Our dealers keep asking for an indoor robot for office buildings: it carries lunches, drinks and small parcels by day, shows messages on a portrait screen while it does so, and drives patrol rounds at night. I want to build about 200 a year. It should carry 20 kg in a closed, locking bay with two levels, at most 8 kg of that on the upper one, and each level must take a box of 180 × 250 × 200 mm. Half a litre spilt on either level mustn't reach the electronics. It should run 8 hours on a charge, go back to its dock by itself and do 1 m/s with goods on board. The screen is the 21.5-inch display we already buy, with a VESA 100 mount and M4 threads.

It has to pass 800 mm doors, so keep it under 700 mm wide and deep, and under 1.35 m tall. Empty it should stay below 65 kg. Floors are hard, with ramps up to 1:12. It must hold itself on a ramp when the power fails, yet a caretaker must be able to free a dead one and push it away. People are around it all day, so it needs an emergency stop at hand height, must not drive down stairs, must stop when it touches somebody, and no door may press on a hand with more than 15 N at its closing edge. I'd also like it to take a steady 110 N push at 1.1 m without going over.

We're a small machine builder. We have no welder, and 40,000 euros is all I can spend on tooling. One robot should cost us about 4,500 euros in parts and labour. The dealers service it on site with hand tools, so battery, fuses and computer must come out without taking the outer body apart.

The designer's answer:

**What the building asks for**

1. *Loads.* The parts come to 59 kg, and I allow 1 kg for the leads: 60 kg empty, so 80 kg or 785 N with goods. A 1:12 ramp pulls with 785 × 0.083 = 65 N, and rolling drag adds about 16 N. One drive wheel carries at worst half the loaded robot, 392 N, when a sill leaves the castors hanging.
2. *Screen and bay back to back.* Each is about half a metre high. Stacked on one face, they would leave 1,200 − 506 − 520 = 174 mm for everything else. So the screen faces forward and the doors backward, in an upper body 430 mm deep. Battery and drives lie below a deck at 390 mm, the computer between it and the bay's floor at 585 mm. The foot spreads to 620 × 614 mm.

**Six wheels that must all touch**

3. *Drive wheels in the middle, four castors.* With the drive axle 200 mm off centre, the middle of the far end would swing 507 mm from the turning point; now it is 307 mm.
4. *Sprung arms.* Castor contacts lie up to 218 mm ahead of the drive axle and 206 mm behind. At a ramp's foot, rigid wheels would hang 218 × 206 / 424 × 0.083 = 8.8 mm clear. Each wheel therefore has an arm with 11 mm of travel either way. A spring of about 83 N plus 36 N of wheel and arm loads each tyre with 119 N.
5. *Low pivot.* The pin lies 42 mm up and 106 mm ahead of the axle, so a newton of braking takes 42/106 = 0.4 N off the tyre. Above the base plate, at 118 mm, it would take 1.1 N.
6. *Torque.* Climbing at steady speed needs 81 N. Two hub motors of 5 N m on 85 mm radius give 118 N, without a gearbox. Spring-applied brakes of 4 N m hold 94 N against the ramp's 65 N. The wheel stands 55 mm beside its arm: 392 N × 55 mm over bushes 31 mm apart loads each with 700 N, or 7 MPa; full thrust at a sill raises that to about 8 MPa.

**Pushes, touches and stairs**

7. *Castors* stand as far out as their swivels clear a pressed bumper. The 110 N push would need contacts at least 206 mm from the middle, and the swivelling wheels would then strike the skirt.
8. *Floating bumper.* Two half skirts hang on shoulder screws in 18 mm holes, so they give 10 mm inward, also when hit askew. Normally closed switches trip after 2.5 mm.
9. *Sight comes first.* A planar lidar and an upright depth camera set the speed: 1 m/s only with 1.7 m free ahead. Four cliff sensors look about 150 mm beyond the castors. From a 0.3 m/s creep the brakes need about 70 mm: 38 mm at 94 N / 80 kg, plus 0.1 s of delay.

**A frame nobody has to weld**

10. A 6 mm steel base plate carries all running gear. It is thick enough to tap, and its weight lies low. Six 280 mm pillars hold the deck; four slotted posts join deck and top frame. A welded frame would need a welder and straightening.

**A waisted skin on cheap tools**

11. The body is 586 mm wide at its foot, 430 at the waist and 484 at the rim, so a one-piece tube would lock on its tool. I part it at the sides and at a level seam 432 mm up, and pull each half forward or backward. Moulded shells would swallow the tooling money, so these are vacuum-formed in 3 mm ABS. Both lower shells are the same piece, both upper shells share a tool, and so do both skirts.

**Doors, hands and drinks**

12. *Two leaves.* Each reaches 127 mm from its hinge; one leaf across the doorway would sweep about 277 mm. A worm motor of 1 N m moves each leaf and holds it without power. Its coupling slips at 1.5 N m, so the closing edge presses with 1.5 / 0.127 = 12 N. The rolled hinge edge passes a fixed jamb at 2.5 mm, too narrow for a finger.
13. *Spills.* A loose tray of about a litre lies on each level. Below the lower one, a gasketed lid covers the way to the electronics.

**Power that fails safe**

14. The pack holds 25.6 V × 30 Ah = 768 Wh, or 9.6 h at an average 80 W. Either of two stop buttons cuts wheel motors, door motors and bolts, while the computer stays on. Without power the brakes close; a latching switch on the rear hatch releases them from the battery's reserve, or from a portable pack plugged in above it.
15. Motor leads leave through the hollow axles with slack at the arms. The harness rises on both sides through grommets and clips, clear of the battery's way out. Leads behind both panels hang in loops, so that the panels come off connected. The top cover lifts over 100 mm on its stop button's lead, and the contacts then unclip.

**How it is made**

- Shells, skirts, top cover, spill trays: vacuum-formed ABS, with draft toward the pull.
- Front panel, rear hatch, door leaves: ABS, laser-cut and bent hot.
- Brackets, bay, deck, top frame: laser-cut sheet, bent where needed. Steel in running gear, battery mounts, door-motor mounts, switch plates and the stop button's bracket, aluminium elsewhere.
- Swing arms: milled from 6061 plate; 400 a year don't pay for a casting tool.
- Pods and their insets: small injection moulds. Bumper bands: moulded foam.
- Lenses, camera niche, foot brackets, speaker housing: printed.
- Bought: hub motors, castors, battery, driver, computer, display, sensors, door motors, locks.

**Assembly and service**

- Base plate first: arms and towers, cliff sensors, battery, bumpers, power panel, pillars, castors.
- Then deck and posts, electronics, bay, doors, display, top frame.
- Shells are fitted out on a bench, the upper ones hung first. Panels and top cover, this with its stop button, close the robot.
- The battery lifts out by its handles through the front panel's opening, once lidar bracket and strap are off. Fuses, driver and power board lie behind the rear hatch; the computer is under the bay's lid, behind eight screws.

**Check against the brief**

The scanners with contact strips and the larger, heavier foot on omni wheels asked for below aren't in the model yet. Both hold up its release.

- 20 kg, 8 kg of it on the shelf: met; half the shelf's load puts about 12 MPa on its 24 mm front flange, and all 20 kg on the lid below 16 MPa, where the sheet bears 160.
- Boxes: met; 224 mm between the open doors and over 220 mm of height above each tray's rim.
- Locking: met; a dead bolt enters the top of each leaf by 5.5 mm and stays there without power.
- Spill: met on the level with an empty tray. A box of full size leaves only about 0.3 litre of room in it, and the rest is up to the lid's gasket and the sealed floor: to be tested, as is slopping on a ramp.
- 8 hours: not shown; they allow 96 W. At full ratings electronics, brakes and rolling at 1 m/s take 69 + 12 + 16 = 97 W before losses. The average draw is to be tested; if it is too high, the pack must grow.
- Return to dock: charging strips and docking sensors are fitted; to be tested once the dock, too, is designed.
- Night patrol: lidar and cameras are fitted; their sight in the dark is to be tested.
- 1 m/s loaded: met where the way is clear; the wheels allow 1.2 m/s.
- Size: met, 620 × 614 × 1,239 mm over the top cover's stop button, against 700 × 700 × 1,350.
- Mass: an estimated 60 kg against 65, open until it is weighed; the larger foot, ballast and scanners asked for below must share the 5 kg that are left.
- Ramps: climbing met on a dry floor, 118 N against 81 N; backward, the tyres need a friction of 40.5 / (119 − 16) = 0.39. Holding met on a dry floor, 94 N against 65 N; the tyres need 32.5 / (119 − 13) = 0.31. At a ramp's foot the springs slacken; the grip left there has to be worked out from their rate.
- Freeing a dead robot: met while the battery has its reserve; after that it takes a portable pack. The brakes have no manual release, so the battery's reserve alone would leave them shut once it is fully empty or failed, or a fuse has blown. The release switch therefore has its own socket for a portable 24 V pack, which feeds both brakes with 2 × 6 / 24 = 0.5 A. One diode keeps the pack's current out of the battery's rail, and another the battery's out of the pack. A pack with a 2 A fuse, not in the model yet, must come with each robot and be kept charged beside its dock.
- Emergency stop: met, 1,136 mm up over the doors and 1,239 mm up on the top cover. The first alone would be out of reach from the screen side, and the bezel fills the face there at hand height; so the second stands 119 mm behind the bezel's front, in series with the first. Two posts beside it take the press into the top frame.
- Stairs: to be tested. Full braking needs a tyre friction of 47 / (119 − 19) = 0.47, which a wet floor may not give. From 1 m/s a stop takes 0.1 + 80 / (2 × 94) = 0.53 m, so there only the depth camera sees the edge in time; what slows the robot if it fails has to be worked out.
- Stop on touch: missed in normal driving, met only at the bumper and at the docking speed of 0.05 m/s, where trip, delay and braking take 2.5 + 5 + 1 = 8.5 mm. Faster, the robot still pushes after the bumper's 10 mm are used up, and at any speed a touch on the body above the bumper trips no switch. Above docking speed, safety-rated scanners front and rear must stop it short of people, and contact strips on the body must end the push where they miss somebody; from 1 m/s, with goods and ballast, that still takes 0.1 + 85 / (2 × 94) = 0.55 m. The scanners' fields have to be worked out, and they weigh on the 4,500 euros.
- Door force: 12 N by calculation, but not shown yet; the scatter of the coupling's slip torque is to be tested, and the torque must stay below 15 × 0.127 = 1.9 N m.
- 110 N push: missed. With the weight over the axle, at most 589 × 0.158 / 1.1 = 85 N tips it backward, and less because the drive wheels' springs help to lift it. The foot must grow toward 700 mm, take ballast and stand on omni wheels: even at 65 kg the contacts need 110 × 1.1 / 638 = 0.19 m in every direction, and more for the lean until the drive wheels hang at their stops, while swivel castors would reach 158 + (700 − 614) / 2 = 201 mm at most. Whether omni wheels reach far enough and cross sills is to be checked; the springs' share and the ramps have to be worked out anew.
- VESA 100: met; four M4 screws at 100 × 100 mm reach 7 mm in.
- 4,500 euros and 40,000 euros of tooling: not costed. Shared forming tools, bent sheet and bought drives serve both, but two safety-rated scanners commonly cost thousands of euros, so the 4,500 are in doubt; quotes must settle both before release.
- No welding: met.
- Service: met; the outer shells stay on. Three of the computer's screws lie under the edge of the bay's floor and need a ball-ended key.

design.py (build123d, millimetres) builds the pieces and their assembly, and ends with product, the parts list, where each made piece names the folder of its shop programs. Its other words: bodies: what moves as one, the first standing still; joins: how the copies of a body hold; joints: a tree, each at 0 in the pose drawn; after: joints that move first; stops: copies that meet at the end of a range; rolls: how it runs on the floor; springs: their two ends; cables: drawn only; order: each copy with the way it comes from, and how far; show: about six seconds of the product at work; along: threaded on before the wire is fixed; bends: pressed aside as the other moves; carries: the load of its use; yearly: how many are made in a year; spec: the ratings, loads, sizes and flows of such a product; drives: what moves each axis; tools: tool points with their payload. Part 1 of 5:

FILE: design.py
"""Indoor delivery and patrol robot: two sprung hub motors, four castors, a portrait screen in front and a goods bay behind."""
import math
from bisect import bisect
from functools import cache

from build123d import *

# ---- Body: formed shells, parted at the sides and at one level seam
HEIGHT = 1200
FOOT_Z, SEAM_Z, WAIST_Z, RIM_Z = 118, 432, 835, 1167
WALL = 3
SEAM = 1
BOND = 0.2  # glue line
PAINT_GAP = 0.1  # where a piece is screwed onto a formed or printed face
DRAFT, LEAN = 3, 4  # of the flat sides, in plan and in height
SIDE_FLAT = 110  # the sides run straight so far from the parting
FULL = 0.6  # how full the corners are
FACE_X, FACE_Y = 171, 215  # the flat face round the screen and the doors
BODY = [  # height, half width, half depth, half width of the face, crown of the face
    (FOOT_Z, 293, 290, 190, 31),
    (SEAM_Z, 271, 262, 176, 26.6),
    (490, 267, 250, 174, 21),
    (585, 252, FACE_Y, FACE_X, 0),
    (690, 232, FACE_Y, FACE_X, 0),
    (780, 218.5, FACE_Y, FACE_X, 0),
    (WAIST_Z, 215, FACE_Y, FACE_X, 0),
    (890, 218.5, FACE_Y, FACE_X, 0),
    (970, 228, FACE_Y, FACE_X, 0),
    (RIM_Z, 241.8, FACE_Y, FACE_X, 0),
]
PLATEAU = (150, 125, 110, 0)  # the cover's flat top, sized as a row of BODY
COVER_LIP, COVER_SLOPE, COVER_R, PLATEAU_R = 2, 18, 6, 30
PANEL_FOOT_X, PANEL_TOP_X, PANEL_TOP_Z, PANEL_R, PANEL_GAP = 195, 169, 397, 36, 1.2
PANEL_SCREW_X, PANEL_SCREW_Z, PANEL_BEND = 179, 131, 596
SLOT_W, SLOT_H, LIDAR_Z, SLOT_R = 314, 42, 219, 4
PANE_T, PANE_LAP = 2, 8
OVAL_W, OVAL_H, OVAL_Z, OVAL_T = 60, 24, 415, 3
HOLDER_W, HOLDER_Z, HOLDER_DEEP, RANGER_PITCH = 180, (391, 430), 14, 72
LAP_W, LAP_T, LAP_Z = 22, 1.5, ((125, 425), (440, 1150))  # strips behind the side seams
SONAR_Z, SONAR_D = 146, 18
REAR_SONAR_X = 120
NICHE_Z, NICHE_X, NICHE_Y, NICHE_T = 446, 66, -205, 2.5
BELL_FOOT_Z, BELL_TOP_Z, BELL_TOP_X, BELL_R, BELL_TAB_X, BELL_TAB_Z = 485, 563, 32, 14, 10.5, 577
SLIT_X, SLIT_Z, SLIT_L, SLIT_W = 93, (510, 525), 38, 5
VENT_X, VENT_Z, VENT_L = (-70, 0, 70), (470, 485, 500), 54
SWITCH_AT, RELEASE_AT, SOCKET_AT, PACK_AT, SWITCH_D, SOCKET_D = (-60, 320), (0, 320), (60, 320), (0, 352), 22, 16  # main switch, brake release, charge socket and brake socket on the service hatch
STOP_Z, STOP_HOLE = 1136, 24  # stop button above the doors; its bracket centres it, and the shell lets it pass
TOP_STOP_Y, TOP_STOP_ROOM = -108, 50  # stop button on the top cover, for the screen side; its contacts reach into a hole of the top frame
SPEAKER_PITCH, SPEAKER_CUT, SPEAKER_FLANGE, SPEAKER_RING, SPEAKER_TAGS = 42, 48, 0.8, 1.2, [(x, -23.2, -19.25) for x in (-3, 3)]  # to its data sheet
DUCT_W, DUCT_R, DUCT_DEEP, DUCT_BORE, DUCT_PILOT = 54, 6, 16, 46, 8  # from the slits to the speaker
CUP_DEEP, CUP_WALL, CUP_FLANGE, CUP_LEAD = 48, 2, 2.5, 2.5  # closes the speaker's back
MICROPHONE, MICROPHONE_Z, MICROPHONE_POCKET, MICROPHONE_PORT, MICROPHONE_LEAD = (24, 14, 8), 1148, (28, 17, 3.5), 2.3, 12  # in the bezel above the screen, sealed round its own port
SCREEN_W, SCREEN_H, SCREEN_Z, SCREEN_R = 286, 506, 875, 3.5
BEZEL_W, BEZEL_H, BEZEL_T, BEZEL_R, BEZEL_EDGE, BEZEL_LIP = 2 * FACE_X, 576, 12, 32, 5, 2
GLASS_W, GLASS_H, GLASS_T, TAPE_T, GLASS_ROOM = 298, 518, 3, 1, 2
BEZEL_SCREWS = [(x, SCREEN_Z + z) for x in (-161, 161) for z in (-240, -80, 80, 240)]
BEZEL_PILOT = 8
DISPLAY_W, DISPLAY_H, DISPLAY_FRONT, DISPLAY_BACK, VESA = 292, 495, -220, -165, 100  # 21.5 inch, VESA 100
LENS_H, LENS_T, LENS_X, LENS_Y, LENS_BOSS, LENS_DEEP = 35, 1.5, 174, -125, 22.2, 8
LENS_BOND = 0.5  # a bed of clear adhesive
LENS_ROUND = 0.3  # how far round the corner the lamps stand
POD_Y, POD_Z, POD_W, POD_OUT, POD_H, POD_EAVE, POD_R = 48, 979, 80, 56, 154, 119, 5
INSET_AT, INSET, INSET_DEEP, INSET_T = (27, 43), (32, 73), 8, 1.5  # outward and upward on the pod
INSET_R = INSET_T / 2  # between floor and wall, and one wall more behind
POD_EYE, POD_PANE = 8, (15, 34)
POD_SCREWS = [(-14, 14), (14, 14), (0, 128)]  # across and up the wall
POD_LEAD, POD_LEAD_HOLE = (0, 60), 22  # a USB plug passes
SHELL_CLIP_Y, SHELL_CLIP_Z, SHELL_CLIP_OPEN, CLIP_TAPE = (-100, POD_Y), ((700, 600), (985, 720, 600)), 7, 0.15  # on the front shell and the rear one

# ---- Bumper
BAND_Z, BAND_H, BAND_OUT, BAND_ROUND = 99, 34, 17, 12
SKIRT_Z, SKIRT_IN, SKIRT_R = 55, 9, 6
BUMPER_END, BUMPER_TRAVEL, BUMPER_FLOAT = 7, 10, 6  # each half gives so far inward and sideways, until it lies on the plate's edge
FLANGE_X, FLANGE_Y, FLANGE_R = 245, 228, 80
GUIDES = [(-125, -240), (125, -240), (-259, -60), (259, -60)]
GUIDE_D, GUIDE_L, GLIDE = 6, 8, (6.6, 22, 2)  # DIN 440 washer: bore, outside, thickness
STRIP_L, STRIP_H, STRIP_T, STRIP_Y, STRIP_Z, STRIP_PITCH = 76, 8, 10, -307, (79, 97), 50
STRIP_THREAD, STRIP_DRILL, TERMINAL_L = 7, 8.2, 20
INSULATOR_W, INSULATOR_Z, INSULATOR_SEAT = 96, (70, 106), -286
FRONT_BAR, FLANK_BAR = (85, -232), (248, -134)  # the middle of each bar's face
BAR_L, BAR_T, BAR_H = 40, 15, 25
BAR_LIP, NOTCH_L, NOTCH_R = (3, 2.5), 12, 2.2  # a bar's lip, thick and deep, sits in a notch of the flange
BLOCK_X, BLOCK_Y, BLOCK_H, BLOCK_SCREWS = (-42, 18), (25, 45), 20, [(-10, 36), (11, 36)]  # along its bar and inward from it
BUMPER_SPRING, BUMPER_SPRING_Z, BUMPER_SEAT = (10, 1), 118.5, 4  # outside and wire
LEVER_TIP_X, LEVER_REACH, LEVER_REST, SWITCH_SLANT = 5, 53, 8, 23  # the bar holds the lever 3 degrees short of tripping
SETTING_T, BUMPER_PLATE_X, BUMPER_PLATE_Y, BUMPER_SET = 2, (-44, 19), (24, 48), 4.5  # each switch stands on a slotted plate, which is set so far either way

# ---- Chassis and running gear
PLATE_Z, PLATE_T, PLATE = 100, 6, (275, 267.8, 183, 29.5)
PLATE_TOP = PLATE_Z + PLATE_T
FLANGE_Z = PLATE_TOP + GLIDE[2] + 0.1 + WALL
WHEEL_WELL, ARM_WELL, TERMINAL_NOTCH = (179, 247, 106), (-66, 46), (24, 8)  # openings in the plate: from and to in x, half length; from and to in y; width, depth
WHEEL_X, WHEEL_R, WHEEL_W = 210, 85, 50
AXLE_D, AXLE_FLAT, AXLE_END = 17, 6.5, 80
FRONT_CASTOR, REAR_CASTOR = (135, -194), (172, 182)  # as far out as their swivels clear a pressed bumper
CASTOR_D, CASTOR_W, CASTOR_TRAIL = 75, 25, 24
CASTOR_PLATE, CASTOR_PITCH, CASTOR_HOLE, CASTOR_T = (77, 67), (61.5, 51.5), 8.2, 2.5  # to its data sheet
ARM_X, ARM_W, ARM_TOP, ARM_SWING = 155, 40, 115, 6
PIVOT_Y, PIVOT_Z, PIVOT_D, PIVOT_BOSS, PIVOT_BUSH = -106, 42, 10, 12, (10, 12, 10, 18)  # low, so that a tyre's thrust changes its load by only 0.4 N a newton
NECK_Y, TAIL_END = (17, 27, 34), 58  # the tail's neck: in front at its foot and top, and behind
HANGER_T, HANGER_IN, HANGER_W, HANGER_SCREWS = 3, 42.6, 50, [(10, -19), (10, 19)]  # two hangers stand foot to foot
HANGER_OUT = HANGER_IN + 2 * HANGER_T
CLAMP_L, CLAMP_T, CLAMP_GAP, CLAMP_PITCH, CLAMP_THREAD = 56, 10, 0.5, (22, 37), 18
CLAMP_Z = WHEEL_R - AXLE_FLAT
SPRING, SPRING_Z, SPRING_POCKET = (28, 2.2), 110, 30  # outside and wire
SEAT_D, SEAT_T, SEAT_SPIGOT, SEAT_H = 30, 2, 22.5, 8
TOWER_T, TOWER_W, TOWER_ROOF, TOWER_Y, TOWER_FOOT = 3, 46, 168, 75, 106
TOWER_SCREWS = [(x, y) for x in (-13, 13) for y in (-97, 97)]
PIN_HEAD_T, PIN_END, PIN_PLAY = 2.5, 3, 0.3
CLIP = {10: (8, 16, 1), 8: (6, 12, 0.7)}  # DIN 6799 by the pin's size: groove, outside, thickness
STOP_H, STOP_SEAT, DROOP_Y, BUMP_Y = 10, 3, 58, 34
BATTERY, BATTERY_Z, HANDLE_X, HANDLE = (170, 230, 160), 34, 55, (20, 120, 26)
TRAY_T, TRAY_Y, TRAY_LIP, TRAY_SCREW_X, TRAY_SCREW_Y = 2, 117, 142, 65, 132
STRAP_W, STRAP_T, STRAP_RISER, TONGUE_Y, TONGUE_Z = 50, 3, 128, 157, 241
PAD_T, PAD_L, PAD_SQUEEZED = 10, 180, 7
LIDAR_Y, LIDAR_BASE, LIDAR_PITCH, LIDAR_WALL, LIDAR_FOOT = -228, 172, 40, -195, -165
LIDAR_BRACKET_SCREWS = [(-18, -177), (18, -177)]
BRACKET_T = 3
POWER_Y, POWER_X, POWER_TOP, POWER_FOOT, POWER_T = 150, 125, 345, 182, 4
POWER_SCREWS = [(-60, 170), (60, 170)]
DRIVER_AT, DRIVER, DRIVER_PITCH = (-40, 185), (150, 97, 32), (140, 60)
CONTACTOR_AT, FUSE_AT, BRANCH_FUSE_AT, EAR_PITCH = (82, 160), (82, 218), (82, 250), 56
POWER_BOARD_AT, POWER_BOARD = (-40, 292), (140, 84)
POWER_LEAD = (85, 290)
CLIFFS = [(208, 168, 15), (95, 224, 60)]  # in front and behind: out from the middle, toward that end, and splay; each sees the floor about 150 beyond the castors and outside the tyres
CLIFF_DIP, CLIFF_PITCH = 25, 37
CLIFF_W, CLIFF_FOOT, CLIFF_TAB, CLIFF_DOWN, CLIFF_FEET = 46, 24, 30, 20, [(-10, -16), (10, -16)]
FRONT_LEAD, MOTOR_LEAD, PLATE_LEAD_HOLE = (106, -134), (108, 62), 20  # clear of the battery's way out
PLATE_LEADS = [(side * x, y) for x, y in (FRONT_LEAD, MOTOR_LEAD) for side in (-1, 1)]
FOOT_X, FOOT_Y, FOOT_SCREW_Z, FOOT_W, FOOT_END, FOOT_ANGLE_SCREWS = 178, -203, 160, 24, -166, [(0, -186), (0, -174)]
FOOT_H, FOOT_PAD, FOOT_PAD_Y, FOOT_T = 15, (165, 222, 148), (-261.5, -229), 8
PILLAR_D, PILLAR_THREAD = 20, 15
PILLARS = [(x, y) for x in (-185, 185) for y in (-150, 150)] + [(-105, 0), (105, 0)]

# ---- Frame and electronics deck
DECK_Z, DECK_T, DECK = 390, 4, (262, 118, 195, 195)  # top face; half width at the wings, their half length, half width and half depth at the ends
TOP_Z, TOP = 1153, (230, 80, 190, 160)  # underside; outline as for the deck
POST, POST_X, POST_Y, POST_CORE, POST_THREAD = 20, 177, 125, 4.2, 15
GROOVE_OPEN, GROOVE_LIP, GROOVE_W, GROOVE_DEEP = 6.2, 1.8, 11, 6.1
POSTS = [(x, y) for x in (-POST_X, POST_X) for y in (-POST_Y, POST_Y)]
TAB_T, TAB_W, TAB_FOOT, TAB_NUT, TAB_SHORT, TAB_TALL = 2, 36, 36, 28, 38, 80
LOWER_TAB_Y, UPPER_TAB_Y, TOP_TAB_Y = 98, 30, 50  # a long driver reaches the deck's shell screws from below, through the wheel wells
COVER_POSTS, COVER_POST_H = [(x, y) for x in (-110, 110) for y in (-85, 85)] + [(-45, TOP_STOP_Y), (45, TOP_STOP_Y)], 40  # the last two stand beside the stop button
AERIALS = [(-50, 0), (50, 0)]
COMPUTER_AT, COMPUTER, COMPUTER_PITCH, COMPUTER_SOCKETS = (-75, -75), (130, 110, 50), (146, 70), 11
MEDIA_AT, MEDIA_BOARD, MEDIA_SOCKETS = (85, -70), (140, 80), 17
BASE_BOARD_AT, BASE_BOARD, PLUG_ROOM = (0, 85), (170, 90), 45  # USB and Ethernet plugs stand so far out
BASE_BOARD_PROPS = [(-8, -40), (-17, 18)]  # two more posts, so that it doesn't give when a plug goes in
BOARD_T, BOARD_EDGE, BOARD_R, BOARD_LIFT = 1.6, 5, 3, 10
FANS, FAN, FAN_T, FAN_PITCH, FAN_BORE = [(-120, 158), (120, 158)], 60, 15, 50, 56
DECK_LEAD, LEAD_HOLE = (145, 70), 34
DECK_LEADS = [(side * DECK_LEAD[0], DECK_LEAD[1]) for side in (-1, 1)]
RISER_X, RISER_Y, CLIP_Z, CLIP_OPEN = 181, (-80, 80), (650, 780, 920, 1020), 22
TOP_LEAD = (0, -60)
MAST_Y, MAST_X, MAST_TOP, MAST_FOOT, MAST_T = -172.5, 45, 565, -143, 3
MAST_SCREWS, MAST_WINDOW, MAST_WINDOW_Z = [(-25, -154), (25, -154)], (40, 36), 430
CAMERA_Z, CAMERA_PITCH, EYE = 530, 45, (20, 72)  # it stands on end and looks level: 0.5 m ahead of the bumper it sees the floor, and 0.65 m ahead the robot's whole height
STOP_PLATE_T, STOP_PLATE_X, STOP_PLATE_Y, STOP_PLATE_FOOT = 2, 60, 126, 1116  # the stop button's bracket
STOP_WINDOW, STOP_WINDOW_Y, STOP_PLATE_SCREWS = (44, 39), 180.5, [(x, y) for x in (-45, 45) for y in (133, 150)]
CARRIER_H, CARRIER_END = 140, -112

# ---- Goods bay and doors
BAY_Z, BAY_H, BAY_BACK, BAY_MOUTH, BAY_T, PAN_T, PAN_FLANGE, PAN_SCREW = 585, 520, -142, 208, 1.5, 3, 24, 15
BAY_TOP = BAY_Z + BAY_H
BAY_X = POST_X - POST / 2 - BAY_T
BAY_MIDDLE, BAY_JOINT, BAY_JOINT_SCREW = BAY_Z + BAY_H / 2, 17, 10.5
SHELF_Z, SHELF_EDGE = BAY_MIDDLE + PAN_SCREW, 173
SHELF_STOP_Z = SHELF_Z - 13
BAY_SCREW_Z = (BAY_Z - PAN_SCREW, SHELF_Z - PAN_SCREW, BAY_TOP + PAN_SCREW)
HINGE_X, DOOR_R, DOOR_GAP, DOOR_BACK, DOOR_SWING, DOORWAY_X = 129, 20, 1.9, 12, 100, BAY_X  # over 12 between an open leaf and the doorway's edge
JAMB_GAP, JAMB_T, JAMB_PILOT, JAMB_SCREW_PITCH = 2.5, 12, 10, 220
SILL_X, SILL_Y, SILL_R = 159.5, FACE_Y + 2, 2
EDGE_BREAK = 0.3  # both sides of the cut edges that a hand meets: sill, the floor's opening and the walls' mouth; not drawn
LID_Y, LID_OPENING, LID_LAP, LID_SCREW_PITCH, LID_R, LID_OPENING_R = 15, (250, 240), 18, 105, 10, 20
GASKET_T, LID_SPACER = 3, (3.2, 6, 2)  # bore, outside and height: the spacers keep the gasket squeezed by a third
LID_Z = BAY_Z + LID_SPACER[2]
SPILL_TRAY, SPILL_TRAY_Y, SPILL_TRAY_T, SPILL_TRAY_R, SPILL_TRAY_DRAFT = (216, 302, 22), 16, 2.5, 25, 10  # the open doors leave 224 between their caps
HINGE_Y = FACE_Y - DOOR_R
DOOR_Z, DOOR_H, CAP_T = BAY_Z + 1, BAY_H - 3.5, 12
CAP_R, CAP_LEAD, PIN_EYE = DOOR_R - WALL - BOND, 0.5, 8.1
RIB_T, RIB_X, RIB_FLANGE, RIB_Y = 2, (-107, -30), 12, -10
SPINDLE_D, SPINDLE_FLAT, DOOR_BUSH, SET_SCREW_L = 8, 3, (8, 10, 5.5, 15), 12
HUB_D, HUB_Z, HUB_H, COLLAR_D, COLLAR_H, TRIP_Z, TRIP_ANGLE = 14, BAY_TOP + 5, 13, 25, 8, BAY_TOP + 9, -65
SHAFT_D, SOCKET_BORE, CLUTCH_L, TRIP_L, TRIP_THREAD, TRIP_DRILL = 6, 7, 10, 5, 6.1, 7.2
MOTOR_Z, MOTOR_HOLES = BAY_TOP + 21, [(x, y) for x in (-25, 8) for y in (-9, 9)]
MOUNT_T, MOUNT_W, MOUNT_RISER, MOUNT_FOOT, MOUNT_SCREWS = 2, 30, -45, -97, [(0, -76), (0, -90)]
BOLT_X, BOLT_D, BOLT_STROKE, BOLT_PITCH, BOLT_EYE = 45, 8, 8, 32, 11
PILE_H, PILE_W = 4.5, 7
TRIM_L, TRIM_H, TRIM_T = 210, 8, 1.2
SWITCH_PITCH, SWITCH_T, LEVER_ROOT, LEVER_T, LEVER_W = 9.5, 6.4, (-7.4, 6.6), 0.3, 3.6
LIMIT_R, LIMIT_LEAD = 24, 16.5  # the leading corner of the trip screw's head trips each switch 4 degrees before the door's end
LIMIT_REACH, LIMIT_FREE, LIMIT_PRESSED = 14.5, 12.5, 3.5  # its lever trips at 5 degrees, and is at its end at 2
LIMIT_PLATE = [(8, 4), (-8, 4), (-8, -13), (-19, -26), (-10, -33), (2, -19), (8, -4)]  # from the switch's holes; its tail lies between motor mount and wall
LIMIT_SLOTS, LIMIT_SET = [(-4, -17), (-11, -25)], 1  # it is set so far either way

# ---- Sockets of the circuit boards, in each board's own coordinates
PLUG_H = 6
POWER_PLUGS = {"switch": (-50, -33), "supply": (-30, -33), "sense": (-10, -33), "dock": (20, -33), "socket": (44, -33), "display": (-48, 34), "media": (-32, 34), "base": (0, 34), "computer": (42, 34),
               "release": (65.5, -23), "left brake": (65.5, -9), "right brake": (65.5, 7), "hold": (65.5, 21)}
BASE_PLUGS = {name: (x + k * dx, y + k * dy) for (x, y), (dx, dy), names in [
    ((-66, 38), (11, 0), ["left sonar", "left door", "left bolt", "left shut", "left open", "cord", "rear docking", "dock", "right open", "right shut", "right bolt", "right door", "right sonar"]),
    ((-62, -38), (13, 0), ["left fan", "left light", "computer", "battery"]),
    ((7, -38), (14, 0), ["front docking", "driver", "right light", "right fan", "contactor"]),
    ((-78, -26), (0, 13), ["supply", "front bumper", "front left cliff", "front sonar", "rear left cliff"]),
    ((78, -26), (0, 13), ["stop", "rear bumper", "front right cliff", "rear sonar", "rear right cliff"]),
] for k, name in enumerate(names)}

# ---- Threads and heads
PITCH = {2: 0.4, 3: 0.5, 4: 0.7, 5: 0.8, 6: 1, 8: 1.25}
CORE = {2: 1.6, 3: 2.5, 4: 3.3, 5: 4.2, 6: 5, 8: 6.8}
CLEAR = {2: 2.4, 3: 3.4, 4: 4.5, 5: 5.5, 6: 6.6, 8: 9}
CAP_HEAD = {2: (3.8, 1.5), 3: (5.5, 2.5), 4: (7, 3), 5: (8.5, 4), 6: (10, 5), 8: (13, 6)}  # ISO 4762: head, key
BUTTON_HEAD = {3: (5.7, 1.65, 2), 4: (7.6, 2.2, 2.5), 5: (9.5, 2.75, 3)}  # ISO 7380: head, height, key
WASHER = {4: (4.3, 9, 0.8), 6: (6.4, 12, 1.6)}  # ISO 7089: bore, outside, thickness
SUNK_HEAD = {3: (6.72, 2), 6: (13.44, 4)}  # ISO 10642: head, key
STUD_L = 6  # of the standoffs
CLINCH_HOLE = 5.4  # M4 self-clinching nut

UP, DOWN, FRONT, BACK, LEFT, RIGHT = (0, 0, 1), (0, 0, -1), (0, -1, 0), (0, 1, 0), (-1, 0, 0), (1, 0, 0)
SIDES = (-1, 1)
ENDS = [Rot(0, 0, 0), Rot(0, 0, 180)]  # front and rear
ON = (Align.CENTER, Align.CENTER, Align.MIN)
UNDER = (Align.CENTER, Align.CENTER, Align.MAX)


def tan(degrees):
    return math.tan(math.radians(degrees))


def facing(origin, way, x=None):
    """A place whose z axis points that way."""
    return Plane(origin, x_dir=x or (BACK if abs(Vector(way).X) > 0.99 else RIGHT), z_dir=way).location


def grid(at, pitch):
    return [(at[0] + i * pitch[0] / 2, at[1] + j * pitch[1] / 2) for i in SIDES for j in SIDES]


def pair(at, pitch):
    return [(at[0] + s * pitch / 2, at[1]) for s in SIDES]


def board_holes(size, at=(0, 0)):
    return grid(at, (size[0] - 2 * BOARD_EDGE, size[1] - 2 * BOARD_EDGE))


def turned(points):
    """The front's points, and the same at the rear."""
    return [*points, *((-x, -y) for x, y in points)]


def upended(z):
    """Turns a piece over, from right to left, about height z."""
    return Pos(0, 0, z) * Rot(0, 180, 0) * Pos(0, 0, -z)


def span(x, y, z):
    """A block between limits."""
    return Solid.make_box(x[1] - x[0], y[1] - y[0], z[1] - z[0], Plane((x[0], y[0], z[0])))


def bent(plane, t, *points):
    """The section of a sheet t thick along a middle line, with inside radii of t."""
    line = [Vector(p) for p in points]
    ways = [(b - a).normalized() for a, b in zip(line, line[1:])]
    normals = [Vector(-w.Y, w.X) for w in ways]
    mitres = [normals[0], *((m + n) / (1 + m.dot(n)) for m, n in zip(normals, normals[1:])), normals[-1]]
    with BuildSketch(plane) as section:
        with BuildLine():
            for side in SIDES:
                at, *corners, end = (p + m * side * t / 2 for p, m in zip(line, mitres))
                for corner, a, b in zip(corners, ways, ways[1:]):
                    back = t * (1.5 - side * math.copysign(0.5, a.cross(b).Z)) * tan(a.get_angle(b) / 2)
                    Line(at, corner - a * back)
                    TangentArc(corner - a * back, at := corner + b * back, tangent=a)
                Line(at, end)
            for k in (0, -1):
                Line(line[k] - mitres[k] * t / 2, line[k] + mitres[k] * t / 2)
        make_face()
    return section.sketch


def lathed(*points):
    """Half a section for a revolve about z, from radii and heights."""
    with BuildSketch(Plane.XZ) as section:
        Polygon(*points, align=None)
    return section.sketch


# ======== The skin


def body_row(z):
    """The body's sizes at height z: straight at the foot and the rim, and never overshooting between."""
    rates = [[(v - u) / (b[0] - a[0]) for u, v in zip(a[1:], b[1:])] for a, b in zip(BODY, BODY[1:])]
    between = [[2 * p * q / (p + q) if p * q > 0 else 0 for p, q in zip(a, b)] for a, b in zip(rates[1:-2], rates[2:-1])]
    slopes = [rates[0], rates[0], *between, rates[-1], rates[-1]]
    k = min(max(bisect([row[0] for row in BODY], z) - 1, 0), len(BODY) - 2)
    h = BODY[k + 1][0] - BODY[k][0]
    t = (z - BODY[k][0]) / h
    return [(1 + 2 * t) * (1 - t) ** 2 * a + t * (1 - t) ** 2 * h * p + t * t * (3 - 2 * t) * b + t * t * (t - 1) * h * q
            for a, b, p, q in zip(BODY[k][1:], BODY[k + 1][1:], slopes[k], slopes[k + 1])]


def shrunk(row, side, front=None, edge=None):
    """A row moved inward: at the side, in the middle of the face, and at the face's edge."""
    a, b, face, crown = row
    front, edge, turn = front or side, edge or side, math.atan(2 * crown / face)
    return a - side, b - front, face - edge * math.sin(turn), crown + edge * math.cos(turn) - front


def half_outline(z, row, end=0.0, flat=SIDE_FLAT):
    """The front half of a section, from left to right: side, corner, crowned face, corner, side."""
    a, b, face, crown = row
    lean, rise = tan(DRAFT), 2 * crown / face
    x = (a + lean * (crown - b - rise * face)) / (1 - lean * rise)
    start, corner, stop = Vector(face, crown - b, z), Vector(x, crown - b + rise * (x - face), z), Vector(a - lean * flat, -flat, z)
    right = [start, start + (corner - start) * FULL, stop + (corner - stop) * FULL, stop, Vector(a + lean * end, end, z)]
    left = [Vector(-p.X, p.Y, z) for p in right]
    return [Edge.make_line(left[4], left[3]), Edge.make_bezier(*left[3::-1]), Edge.make_bezier(left[0], (0, -b - crown, z), right[0]),
            Edge.make_bezier(*right[:4]), Edge.make_line(right[3], right[4])]


def half_section(z, row, end):
    edges = half_outline(z, row, end)
    return Wire([*edges, Edge.make_line(edges[-1] @ 1, edges[0] @ 0)])


def whole_section(z, row, flat=SIDE_FLAT):
    edges = half_outline(z, row, 0, flat)
    return Wire([*edges, *(edge.rotate(Axis.Z, 180) for edge in edges)])


def stacked(*tiers):
    """One solid from lofts that follow each other upward, each through its own sections."""
    lofts = [Solid.make_loft(tier) for tier in tiers]
    level = lambda face: face.geom_type == GeomType.PLANE and abs(face.normal_at().Z) > 0.9999
    return Solid(Shell([Face(tiers[0][0]), *(face for one in lofts for face in one.faces() if not level(face)), Face(tiers[-1][-1])])).fix()


@cache
def skin(z0, z1, inset=0.0, end=-SEAM / 2):
    """The front half of the body between two heights, so far inside its surface."""
    count, sections = max(round((z1 - z0) / 15), 5), []
    for z in (z0 + (z1 - z0) * k / (count - 1) for k in range(count)):
        row, above = body_row(z), body_row(z + 1)
        slopes = above[0] - row[0], above[1] - row[1], above[1] - above[3] - row[1] + row[3]
        sections.append(half_section(z, shrunk(row, *(inset * math.hypot(1, s) for s in slopes)), end))
    return Solid.make_loft(sections)


def face_y(x, z):
    _, b, face, crown = body_row(z)
    return crown * (x / face) ** 2 - b


def on_face(x, z):
    """A place on the front of the skin, with z along its normal."""
    across, up = Vector(2, face_y(x + 1, z) - face_y(x - 1, z), 0), Vector(0, face_y(x, z + 1) - face_y(x, z - 1), 2)
    return Plane((x, face_y(x, z), z), x_dir=across, z_dir=across.cross(up)).location


def on_panel(x, z):
    """The same on the lower panel, which is bent to one radius."""
    return on_face(0, LIDAR_Z) * Pos(0, z - LIDAR_Z, -PANEL_BEND) * Rot(0, math.degrees(math.asin(x / PANEL_BEND)), 0) * Pos(0, 0, PANEL_BEND)


def on_side(side, y, z, inset=0.0):
    """An upright place on a flat side, with x outward."""
    return Pos(side * (body_row(z)[0] - abs(y) * tan(DRAFT)), y, z) * Rot(0, 0, 90 - side * 90 + side * math.copysign(DRAFT, y)) * Pos(-inset, 0, 0)


def inside_side(side, y, z):
    """A place on the inside of a flat side, with z along its normal and x upward."""
    slope = math.degrees(math.atan((body_row(z + 1)[0] - body_row(z - 1)[0]) / 2))
    return on_side(side, y, z) * Rot(0, slope, 0) * facing((-WALL - CLIP_TAPE, 0, 0), LEFT, UP)


def lens_seat():
    corner = half_outline(WAIST_Z, body_row(WAIST_Z))[3]
    return Plane(corner @ LENS_ROUND, x_dir=corner % LENS_ROUND, z_dir=(corner % LENS_ROUND).cross(Vector(UP))).location


LENS_SEAT = lens_seat()
LENS_AT = [upended(WAIST_Z), Location()]
POD_AT = [on_side(side, POD_Y, POD_Z, -PAINT_GAP) for side in SIDES]
POD_WALL = Rot(0, LEAN, 0) * facing((0, 0, 0), LEFT, FRONT)  # the shell under a pod, with z inward
PANEL_SCREWS = [on_face(side * PANEL_SCREW_X, PANEL_SCREW_Z) for side in SIDES]
OVAL_AT = on_face(0, OVAL_Z)
DUCT_AT = on_face(SLIT_X, sum(SLIT_Z) / 2) * Pos(0, 0, -DUCT_DEEP)
SPEAKER_SCREWS = grid((0, 0), (SPEAKER_PITCH, SPEAKER_PITCH))
FRONT_SONAR = [on_face(0, SONAR_Z)]
REAR_SONARS = [on_panel(x, SONAR_Z) for x in (-REAR_SONAR_X, 0, REAR_SONAR_X)]
BARS = [Pos(side * FRONT_BAR[0], FRONT_BAR[1]) for side in SIDES] + [Pos(side * FLANK_BAR[0], FLANK_BAR[1]) * Rot(0, 0, 90 * side) for side in SIDES]  # y points inward
LEVER_LINE = Vector(-LEVER_REACH / math.cos(math.radians(LEVER_REST)), 0).rotate(Axis.Z, -SWITCH_SLANT - LEVER_REST)
BUMPER_PLATE_TOP = PLATE_TOP + BLOCK_H + SETTING_T
BUMPER_SWITCH = (Pos(LEVER_TIP_X + LEVER_LINE.X, LEVER_LINE.Y + LEVER_T / 2, BUMPER_PLATE_TOP + SWITCH_T / 2) * Rot(0, 0, -SWITCH_SLANT) * Rot(180, 0, 0)
                 * Pos(-LEVER_ROOT[0], -LEVER_ROOT[1]))
BUMPER_SWITCH_SCREWS = [tuple((BUMPER_SWITCH * Pos(*at)).position)[:2] for at in pair((0, 0), SWITCH_PITCH)]


def panel_outline(foot_z, grow=0.0):
    slant = (PANEL_FOOT_X - PANEL_TOP_X) / (PANEL_TOP_Z - FOOT_Z)
    with BuildSketch(Plane.XZ) as outline:
        low, high = PANEL_FOOT_X + (FOOT_Z - foot_z) * slant + grow, PANEL_TOP_X + grow
        Polygon((-low, foot_z), (low, foot_z), (high, PANEL_TOP_Z + grow), (-high, PANEL_TOP_Z + grow), align=None)
        fillet(outline.vertices().group_by(Axis.Y)[-1], PANEL_R + grow)
    return outline.sketch


def bell_outline(foot_z, grow=0.0):
    """The niche and its red window: a trapezoid with round shoulders and a tab."""
    foot_x = NICHE_X + (BELL_TOP_X - NICHE_X) * (foot_z - NICHE_Z) / (BELL_TOP_Z - NICHE_Z)
    right = [(foot_x + grow, foot_z - grow), (BELL_TOP_X + grow, BELL_TOP_Z + grow), (BELL_TAB_X + grow, BELL_TOP_Z + grow), (BELL_TAB_X + grow, BELL_TAB_Z + grow)]
    with BuildSketch(Plane.XZ) as outline:
        Polygon(*right, *((-x, z) for x, z in reversed(right)), align=None)
        for (x, z), radius in zip(right, (3, BELL_R + grow, 3, 4 + grow)):
            fillet([v for v in outline.vertices() if abs(abs(v.X) - x) + abs(v.Y - z) < 0.01], radius)
    return outline.sketch


@cache
def lower_openings():
    with BuildSketch(Plane.XZ) as openings:
        with Locations((0, OVAL_Z)):
            SlotOverall(OVAL_W + 0.6, OVAL_H + 0.6)
    return openings.sketch + panel_outline(FOOT_Z - 10, PANEL_GAP)


def lidar_slot(grow=0.0):
    with BuildSketch(Plane.XZ) as slot:
        with Locations((0, LIDAR_Z)):
            RectangleRounded(SLOT_W + 2 * grow, SLOT_H + 2 * grow, SLOT_R)
    return slot.sketch


def vents(heights):
    with BuildSketch(Plane.XZ) as slots:
        with Locations([(x, z) for x in VENT_X for z in heights]):
            SlotOverall(VENT_L, SLIT_W)
    return slots.sketch


def hatch_vents():
    return vents([LIDAR_Z + z - VENT_Z[1] for z in VENT_Z])


def front_openings():
    with BuildSketch(Plane.XZ) as openings:
        with Locations((0, SCREEN_Z)):
            RectangleRounded(DISPLAY_W + 8, DISPLAY_H + 8, 4)
        with Locations([(SLIT_X, z) for z in SLIT_Z]):
            SlotOverall(SLIT_L, SLIT_W)
    return openings.sketch + bell_outline(NICHE_Z)


def rear_openings():
    with BuildSketch(Plane.XZ) as openings:
        with Locations((0, BAY_MIDDLE - PAN_T / 2)):
            RectangleRounded(2 * DOORWAY_X, BAY_H + PAN_T + 2, 3)
        with Locations((0, STOP_Z)):
            Circle(STOP_HOLE / 2)
    return openings.sketch + vents(VENT_Z)


def shell(z0, z1):
    with BuildPart() as half:
        add(skin(z0, z1))
        add(skin(z0 - 1, z1 + 1, WALL, 1), mode=Mode.SUBTRACT)
    return half.part


THROUGH = dict(amount=400, dir=FRONT)
FRONT_SHELL_HOLES = ([(facing((x, -FACE_Y, z), FRONT), CLEAR[3]) for x, z in BEZEL_SCREWS] + [(at * LENS_SEAT, LENS_BOSS + 0.3) for at in LENS_AT]
                     + [(facing((0, -FACE_Y, MICROPHONE_Z), FRONT), MICROPHONE_LEAD)])
REAR_SHELL_HOLES = [(ENDS[1] * pod * POD_WALL * Pos(*at) * Rot(180, 0, 0), d) for pod in POD_AT for at, d in [*((at, CLEAR[3]) for at in POD_SCREWS), (POD_LEAD, POD_LEAD_HOLE)]]
PANEL_HOLES = [(at, CLEAR[4]) for at in PANEL_SCREWS] + [(at, SONAR_D + 0.5) for at in FRONT_SONAR]
HATCH_HOLES = ([(at, CLEAR[4]) for at in PANEL_SCREWS] + [(at, SONAR_D + 0.5) for at in REAR_SONARS]
               + [(on_face(*at), d + 0.5) for at, d in ((SWITCH_AT, SWITCH_D), (RELEASE_AT, SWITCH_D), (SOCKET_AT, SOCKET_D), (PACK_AT, SOCKET_D))])


def drills(holes, depth=10):
    """Tools for holes, each at a place and with a diameter."""
    return [Solid.make_cylinder(d / 2, 2 * depth, Plane(at).offset(-depth)) for at, d in holes]


@cache
def make_lower_shell():
    with BuildPart() as lower:
        add(shell(FOOT_Z, SEAM_Z))
        extrude(lower_openings(), **THROUGH, mode=Mode.SUBTRACT)
    return lower.part


PANEL_AT = on_face(0, LIDAR_Z)


def curved_sheet(outline, inset, t):
    """A sheet bent to the radius of the lower shell's face."""
    with BuildLine(Plane(PANEL_AT * Rot(90, 0, 0)).offset(-200)) as crown:
        CenterArc((0, -PANEL_BEND), PANEL_BEND - inset, 65, 50)
    face = (Face.extrude(crown.edge(), -400 * Plane(PANEL_AT).y_dir) & extrude(outline, **THROUGH, mode=Mode.PRIVATE)).face()
    with BuildPart() as sheet:
        thicken(face, t, normal_override=BACK)
    return sheet.part


def lower_panel(openings, holes):
    with BuildPart() as panel:
        add(curved_sheet(panel_outline(FOOT_Z) - openings, 0, WALL))
        add(drills(holes), mode=Mode.SUBTRACT)
    return panel.part


def make_lower_panel():
    return lower_panel(lidar_slot(), PANEL_HOLES)


def make_service_hatch():
    return lower_panel(hatch_vents(), HATCH_HOLES)


def upper_shell(openings, holes):
    with BuildPart() as upper:
        add(shell(SEAM_Z + SEAM, RIM_Z))
        extrude(openings, **THROUGH, mode=Mode.SUBTRACT)
        add(drills(holes), mode=Mode.SUBTRACT)
    return upper.part


def make_front_shell():
    return upper_shell(front_openings(), FRONT_SHELL_HOLES)


def make_rear_shell():  # formed on the front shell's tool
    return upper_shell(rear_openings(), REAR_SHELL_HOLES)


def rounding(centre, radius, start, stop):
    """Four steps (inward, height) round an edge, by the angle of the normal above the level."""
    angles = [math.radians(start + (stop - start) * k / 3) for k in range(4)]
    return [(centre[0] - radius * math.cos(a), centre[1] + radius * math.sin(a)) for a in angles]


def cover_body(inset, foot):
    rim, lip = body_row(RIM_Z), 2 * DRAFT
    edge = rounding((COVER_R, RIM_Z + SEAM + COVER_LIP), COVER_R - inset, lip, 90 - COVER_SLOPE)
    brow = rounding((0, HEIGHT - PLATEAU_R), PLATEAU_R - inset, 90 - COVER_SLOPE, 90)
    lowest = whole_section(foot, shrunk(rim, edge[0][0] - (edge[0][1] - foot) * tan(lip)))
    edge, brow = [whole_section(z, shrunk(rim, d)) for d, z in edge], [whole_section(z, shrunk(PLATEAU, d), 50) for d, z in brow]
    return stacked([lowest, edge[0]], edge, [edge[-1], brow[0]], brow)


def make_top_cover():
    with BuildPart() as cover:
        add(cover_body(0, RIM_Z + SEAM))
        add(cover_body(WALL, RIM_Z), mode=Mode.SUBTRACT)
        with Locations(COVER_POSTS):
            Cylinder(CLEAR[4] / 2 + 0.25, 2 * HEIGHT, align=ON, mode=Mode.SUBTRACT)
        with Locations((0, TOP_STOP_Y)):
            Cylinder(SWITCH_D / 2 + 0.15, 2 * HEIGHT, align=ON, mode=Mode.SUBTRACT)
    return cover.part


def make_bezel():
    """Lies on its back; the glass sits in a rebate from behind."""
    with BuildPart() as bezel:
        with BuildSketch():
            RectangleRounded(BEZEL_W, BEZEL_H, BEZEL_R)
        extrude(amount=BEZEL_T)
        fillet(bezel.edges().group_by(Axis.Z)[-1], BEZEL_EDGE)
        with BuildSketch():
            RectangleRounded(SCREEN_W, SCREEN_H, SCREEN_R)
        extrude(amount=BEZEL_T, mode=Mode.SUBTRACT)
        with BuildSketch():
            RectangleRounded(GLASS_W + 2 * GLASS_ROOM, GLASS_H + 2 * GLASS_ROOM, 5)
        extrude(amount=BEZEL_T - BEZEL_LIP, mode=Mode.SUBTRACT)
        with Locations([(x, z - SCREEN_Z) for x, z in BEZEL_SCREWS]):
            Hole(2.3 / 2, BEZEL_PILOT)
        with BuildSketch():
            with Locations((0, MICROPHONE_Z - SCREEN_Z)):
                RectangleRounded(*MICROPHONE_POCKET)
        extrude(amount=BEZEL_T - BEZEL_LIP, mode=Mode.SUBTRACT)
        with Locations((0, MICROPHONE_Z - SCREEN_Z)):
            Hole(MICROPHONE_PORT / 2)
    return bezel.part


def make_glass_tape():
    with BuildPart() as tape:
        with BuildSketch():
            RectangleRounded(GLASS_W, GLASS_H, 4)
            RectangleRounded(SCREEN_W + 1, SCREEN_H + 1, SCREEN_R, mode=Mode.SUBTRACT)
        extrude(amount=TAPE_T)
    return tape.part


def make_lidar_window():
    with BuildPart() as pane:
        add(curved_sheet(lidar_slot(PANE_LAP), WALL + BOND, PANE_T))
    return pane.part


def lining(x, y, z, t):
    """A pad t thick that lies against the inside of the shell."""
    with BuildPart() as pad:
        add(skin(z[0], z[1], WALL + BOND))
        add(skin(z[0] - 1, z[1] + 1, WALL + BOND + t, 1), mode=Mode.SUBTRACT)
        add(span(x, y, (0, HEIGHT)), mode=Mode.INTERSECT)
    return pad.part


@cache
def make_panel_tab():  # two tongues hook behind the shell
    with BuildSketch(Plane.XZ) as outline:
        with Locations((0, PANEL_TOP_Z - 8)):
            RectangleRounded(250, 43, 3)
        with Locations((0, PANEL_TOP_Z + 10)):
            RectangleRounded(190, 44, 3, mode=Mode.SUBTRACT)
    with BuildPart() as tab:
        add(curved_sheet(outline.sketch, WALL + BOND, WALL))
    return tab.part


@cache
def make_sensor_holder():  # carries the oval window and bridges the shell above the panel
    with BuildPart() as holder:
        add(skin(*HOLDER_Z, WALL + BOND))
        with Locations(OVAL_AT * Pos(0, 0, -HOLDER_DEEP)):
            Box(HOLDER_W, 80, 30, align=ON, mode=Mode.INTERSECT)
        with BuildSketch(Plane(OVAL_AT).offset(-HOLDER_DEEP)):
            SlotOverall(OVAL_W - 1, OVAL_H - 1)
        extrude(amount=HOLDER_DEEP - OVAL_T - 0.1)
        with BuildSketch(Plane(OVAL_AT)):
            SlotOverall(OVAL_W - 12, OVAL_H - 10)
        extrude(amount=-2 * HOLDER_DEEP, mode=Mode.SUBTRACT)
        with Locations([OVAL_AT * Pos(x, y, -HOLDER_DEEP) for x, y in pair((0, 0), RANGER_PITCH)]):
            Hole(2.3 / 2, 8.5)
    return holder.part


def make_speaker_duct():  # stands on the speaker's seat, and seals the speaker's front to the slits
    with BuildPart() as duct:
        with BuildSketch():
            RectangleRounded(DUCT_W, DUCT_W, DUCT_R)
            Circle(DUCT_BORE / 2, mode=Mode.SUBTRACT)
        extrude(amount=2 * DUCT_DEEP)
        add(DUCT_AT.inverse() * skin(SEAM_Z + SEAM - 1, RIM_Z + 1, WALL + BOND), mode=Mode.INTERSECT)
        ring_r = SPEAKER_W / 2 - 0.5  # the speaker's card ring centres and seals in this cone
        revolve(lathed((0, 0), (ring_r + SPEAKER_RING, 0), (0, ring_r + SPEAKER_RING)), mode=Mode.SUBTRACT)
        with Locations(SPEAKER_SCREWS):
            Hole(2.3 / 2, DUCT_PILOT)
    return duct.part


def make_speaker_cup():  # stands on its rim; it closes the speaker's back, and silicone seals the leads' holes
    with BuildPart() as cup:
        with BuildSketch():
            RectangleRounded(DUCT_W, DUCT_W, DUCT_R)
            with Locations(SPEAKER_SCREWS):
                Circle(CLEAR[3] / 2, mode=Mode.SUBTRACT)
        extrude(amount=CUP_FLANGE)
        Cylinder(SPEAKER_CUT / 2 + CUP_WALL, CUP_DEEP + CUP_WALL, align=ON)
        chamfer(cup.edges().group_by(Axis.Z)[-1], CUP_WALL / 2)
        Cylinder(SPEAKER_CUT / 2, CUP_DEEP, align=ON, mode=Mode.SUBTRACT)
        with Locations([facing((x, 0, -z), BACK) for x, _, z in SPEAKER_TAGS]):
            Cylinder(CUP_LEAD / 2, DUCT_W, align=ON, mode=Mode.SUBTRACT)
    return cup.part


@cache
def make_seam_strip(z0, z1):  # sticks to one shell and laps behind the other's edge
    count = round((z1 - z0) / 15)
    with BuildPart() as strip:
        for z in (z0 + (z1 - z0) * k / count for k in range(count + 1)):
            half_width, stretch = body_row(z)[0], math.hypot(1, body_row(z + 1)[0] - body_row(z)[0])
            with BuildSketch(Plane.XY.offset(z)):
                Polygon(*((half_width - inset * stretch - abs(y) * tan(DRAFT), way * y) for inset, way in ((WALL + BOND, 1), (WALL + BOND + LAP_T, -1)) for y in (-LAP_W / 2, 0, LAP_W / 2)), align=None)
        loft()
    return strip.part


@cache
def make_oval_window():
    with BuildPart() as pane:
        with BuildSketch():
            SlotOverall(OVAL_W, OVAL_H)
        extrude(amount=OVAL_T)
    return pane.part


def scoop(grow):
    """The hollow behind the bell-shaped opening, with its sloping floor."""
    ledge, lip = NICHE_Y + PANE_T + 0.1 + grow, face_y(0, NICHE_Z) + WALL
    with BuildPart() as hollow:
        extrude(bell_outline(NICHE_Z - 4, grow), **THROUGH)
        with BuildSketch(Plane.YZ):
            Polygon((-300, NICHE_Z - grow), (lip + grow / 2, NICHE_Z - grow), (NICHE_Y + grow / 2, BELL_FOOT_Z - grow), (ledge, BELL_FOOT_Z - grow), (ledge, 600), (-300, 600), align=None)
        extrude(amount=100, both=True, mode=Mode.INTERSECT)
    return hollow.part


def make_niche():
    with BuildPart() as niche:
        add(skin(SEAM_Z + SEAM - 1, RIM_Z + 1, WALL + BOND))
        add(scoop(NICHE_T), mode=Mode.INTERSECT)
        add(scoop(0), mode=Mode.SUBTRACT)
        with BuildSketch(Plane.XZ):  # the camera looks through here
            with Locations((0, CAMERA_Z)):
                RectangleRounded(*EYE, 6)
        extrude(**THROUGH, mode=Mode.SUBTRACT)
    return niche.part


def make_red_window():
    with BuildPart() as pane:
        extrude(bell_outline(BELL_FOOT_Z, -0.3), amount=PANE_T, dir=FRONT)
    return pane.part


@cache
def make_light_lens():
    low, high = WAIST_Z - LENS_H / 2, WAIST_Z + LENS_H / 2
    with BuildPart() as lens:
        add(skin(low, high, -LENS_BOND - LENS_T))
        add(skin(low - 1, high + 1, -LENS_BOND, 1), mode=Mode.SUBTRACT)
        add(span((LENS_X, 300), (-300, LENS_Y), (0, HEIGHT)), mode=Mode.INTERSECT)
        with BuildPart():  # the collar that holds the light board
            with BuildSketch(Plane(LENS_SEAT).offset(-LENS_DEEP)):
                Circle(LENS_BOSS / 2)
                Circle(LENS_BOSS / 2 - 1.5, mode=Mode.SUBTRACT)
            extrude(amount=2 * LENS_DEEP)
            add(skin(low, high, -LENS_BOND - LENS_T / 2), mode=Mode.INTERSECT)
    return lens.part


def pod_body(inset):
    """x points outward from the foot of the pod; its sides are drafted by a degree."""
    root, half, back = POD_H * tan(LEAN), POD_W / 2 - inset, -15 - inset
    fall = (POD_H - POD_EAVE) / (POD_OUT - root)
    roof = lambda x: POD_H + (root - x) * fall - inset * math.hypot(1, fall)
    with BuildPart() as body:
        with BuildSketch(Plane.XZ):
            Polygon((back, inset), (POD_OUT - inset, inset), (POD_OUT - inset, roof(POD_OUT - inset)), (back, roof(back)), align=None)
        extrude(amount=POD_W, both=True)
        with BuildSketch():
            Polygon(*((x, side * (half - x * tan(1))) for side in SIDES for x in (-20, 60)[::side]), align=None)
        extrude(amount=2 * POD_H, both=True, mode=Mode.INTERSECT)
        fillet([e for e in body.edges() if e.center().X > back + 1], POD_R - inset)
    return body.part


def pod_opening(side):
    """The window that takes an inset, in front or behind."""
    with BuildSketch(Plane.XZ.offset(-side * (POD_W / 2 - 5))) as opening:
        with Locations(INSET_AT):
            RectangleRounded(INSET[0] + 0.1, INSET[1] + 0.1, 5)
    return extrude(opening.sketch, 40, (0, side, 0), mode=Mode.PRIVATE)

@cache
def make_pod():
    with BuildPart() as pod:
        add(pod_body(0))
        add(pod_body(WALL), mode=Mode.SUBTRACT)
        with BuildPart():  # screw bosses
            with Locations([POD_WALL * Pos(*at) for at in POD_SCREWS]):
                Cone(3.4, 2.8, POD_OUT + 5, align=UNDER)
                Cone(1.1, 1.22, 12, align=UNDER, mode=Mode.SUBTRACT)
            add(pod_body(WALL / 2), mode=Mode.INTERSECT)
        split(bisect_by=Plane(POD_WALL), keep=Keep.BOTTOM)
        add([pod_opening(side) for side in SIDES], mode=Mode.SUBTRACT)
    return pod.part


def inset_body(inset):
    with BuildPart() as body:
        with BuildSketch():
            RectangleRounded(INSET[0] - 2 * inset, INSET[1] - 2 * inset, 5 - inset)
        extrude(amount=INSET_DEEP + INSET_T - inset, dir=DOWN, taper=1)
        fillet(body.edges().group_by(Axis.Z)[0], INSET_R + INSET_T - inset)
    return body.part


@cache
def make_pod_inset():
    """A sunk frame, with a slot that a camera looks through."""
    with BuildPart() as frame:
        add(inset_body(0))
        add(inset_body(INSET_T), mode=Mode.SUBTRACT)
        with BuildSketch():
            with Locations((0, POD_EYE)):
                RectangleRounded(POD_PANE[0] - 6, POD_PANE[1] - 10, 2)
        extrude(amount=-2 * INSET_DEEP, mode=Mode.SUBTRACT)
    return frame.part


@cache
def make_pod_window():
    with BuildPart() as pane:
        with BuildSketch():
            RectangleRounded(*POD_PANE, 3)
        extrude(amount=PANE_T)
    return pane.part


def foot_bracket(side):  # steadies the shell's foot and takes the panel's screw; its own screw faces the panel's opening
    z, x = PLATE_TOP + FOOT_H, (side * FOOT_X - FOOT_W / 2, side * FOOT_X + FOOT_W / 2)
    with BuildPart() as bracket:
        add(span(x, (-300, FOOT_Y), (z, z + FOOT_T)))
        add(skin(z - 2, z + 2 * FOOT_T, WALL + 2), mode=Mode.INTERSECT)
        add(span(x, (FOOT_Y - FOOT_T, FOOT_Y), (z, FOOT_SCREW_Z + FOOT_W / 2)))
        add(lining(sorted((side * FOOT_PAD[0], side * FOOT_PAD[1])), FOOT_PAD_Y, (z, FOOT_PAD[2]), FOOT_T))
        with Locations(facing((side * FOOT_X, FOOT_Y, FOOT_SCREW_Z), BACK)):
            Hole(5 / 2, FOOT_T + 1)
        with Locations(on_face(side * PANEL_SCREW_X, PANEL_SCREW_Z)):
            Hole(5 / 2, 14)  # M4 heat-set insert
    return bracket.part


@cache
def make_left_foot_bracket():
    return foot_bracket(-1)


@cache
def make_right_foot_bracket():
    return foot_bracket(1)


@cache
def make_foot_angle():  # stands on the base plate behind a foot bracket
    foot, wall = PLATE_TOP + BRACKET_T / 2, FOOT_Y + BRACKET_T / 2
    with BuildPart() as angle:
        extrude(bent(Plane.YZ, BRACKET_T, (FOOT_END, foot), (wall, foot), (wall, FOOT_SCREW_Z + FOOT_W / 2)), amount=FOOT_W / 2, both=True)
        with Locations([(x, y, foot) for x, y in FOOT_ANGLE_SCREWS]):
            Hole(CLEAR[4] / 2, BRACKET_T)
        with Locations(facing((0, wall, FOOT_SCREW_Z), BACK)):
            Hole(CLINCH_HOLE / 2, BRACKET_T)
    return angle.part


def shell_tab(height):  # bonded to a shell's side and screwed to the deck or the top frame
    corner = -TAB_T / 2 / math.cos(math.radians(LEAN)) - TAB_T / 2 * tan(LEAN)
    with BuildPart() as tab:
        extrude(bent(Plane.XZ, TAB_T, (-TAB_FOOT, TAB_T / 2), (corner, TAB_T / 2), (corner - (height - TAB_T / 2) * tan(LEAN), height)), amount=TAB_W / 2, both=True)
        with Locations((-TAB_NUT, 0)):
            Hole(CLINCH_HOLE / 2)
    return tab.part


@cache
def make_short_tab():
    return shell_tab(TAB_SHORT)


@cache
def make_tall_tab():
    return shell_tab(TAB_TALL)


LOWER_TABS = [end * on_side(side, -LOWER_TAB_Y, DECK_Z, WALL + BOND) for end in ENDS for side in SIDES]
UPPER_TABS = [end * on_side(side, -UPPER_TAB_Y, DECK_Z, WALL + BOND) for end in ENDS for side in SIDES]
TOP_TABS = [end * on_side(side, -TOP_TAB_Y, TOP_Z, WALL + BOND) * Rot(180, 0, 0) for end in ENDS for side in SIDES]


def plan(places):
    return [(at.position.X, at.position.Y) for at in places]


def spots(places, points):
    """The same points at each place, in plan."""
    return plan(at * Pos(*point) for at in places for point in points)


def tab_nuts(tabs):
    return [at * Pos(-TAB_NUT, 0, TAB_T) for at in tabs]


# ======== Bumper


def skirt_body(inset, foot, end):
    edge = rounding((SKIRT_IN + SKIRT_R, FLANGE_Z - SKIRT_R), SKIRT_R - inset, DRAFT, 90)
    lowest = (edge[0][0] - (edge[0][1] - foot) * tan(DRAFT), foot)
    sections = [half_section(z, shrunk(BODY[0][1:], d), end) for d, z in (lowest, *edge)]
    return stacked(sections[:2], sections[1:])


def skirt_wall(gap):
    """The skirt's wall carried on upward, and a gap outside it."""
    return Solid.make_loft([half_section(z, shrunk(BODY[0][1:], SKIRT_IN - gap + (z - FLANGE_Z + SKIRT_R) * tan(DRAFT)), 1) for z in (SKIRT_Z, FOOT_Z + 5)])


def skirt_openings():
    """Each guide stands at the rear rim of a round hole: the half centres itself there, and can give inward, sideways and askew."""
    with BuildSketch() as openings:
        RectangleRounded(2 * FLANGE_X, 2 * FLANGE_Y, FLANGE_R)
        split(bisect_by=Plane.XZ.offset(-BUMPER_END))
        with Locations([at * Pos(0, NOTCH_L / 2 - BAR_LIP[0]) for at in BARS]):  # a bar's lip centres itself between the round corners
            RectangleRounded(BAR_L + 2 * NOTCH_R, NOTCH_L, NOTCH_R)
        with Locations([(x, y - BUMPER_FLOAT) for x, y in GUIDES]):
            Circle(GUIDE_D / 2 + BUMPER_FLOAT)
    return openings.sketch


STRIP_SCREWS = [at for z in STRIP_Z for at in pair((0, z), STRIP_PITCH)]
STRIP_TERMINALS = [facing((0, STRIP_Y + STRIP_T, z), BACK) for z in STRIP_Z]
SKIRT_HOLES = [(facing((x, INSULATOR_SEAT, z), FRONT), 8) for x, z in STRIP_SCREWS + [(0, z) for z in STRIP_Z]]
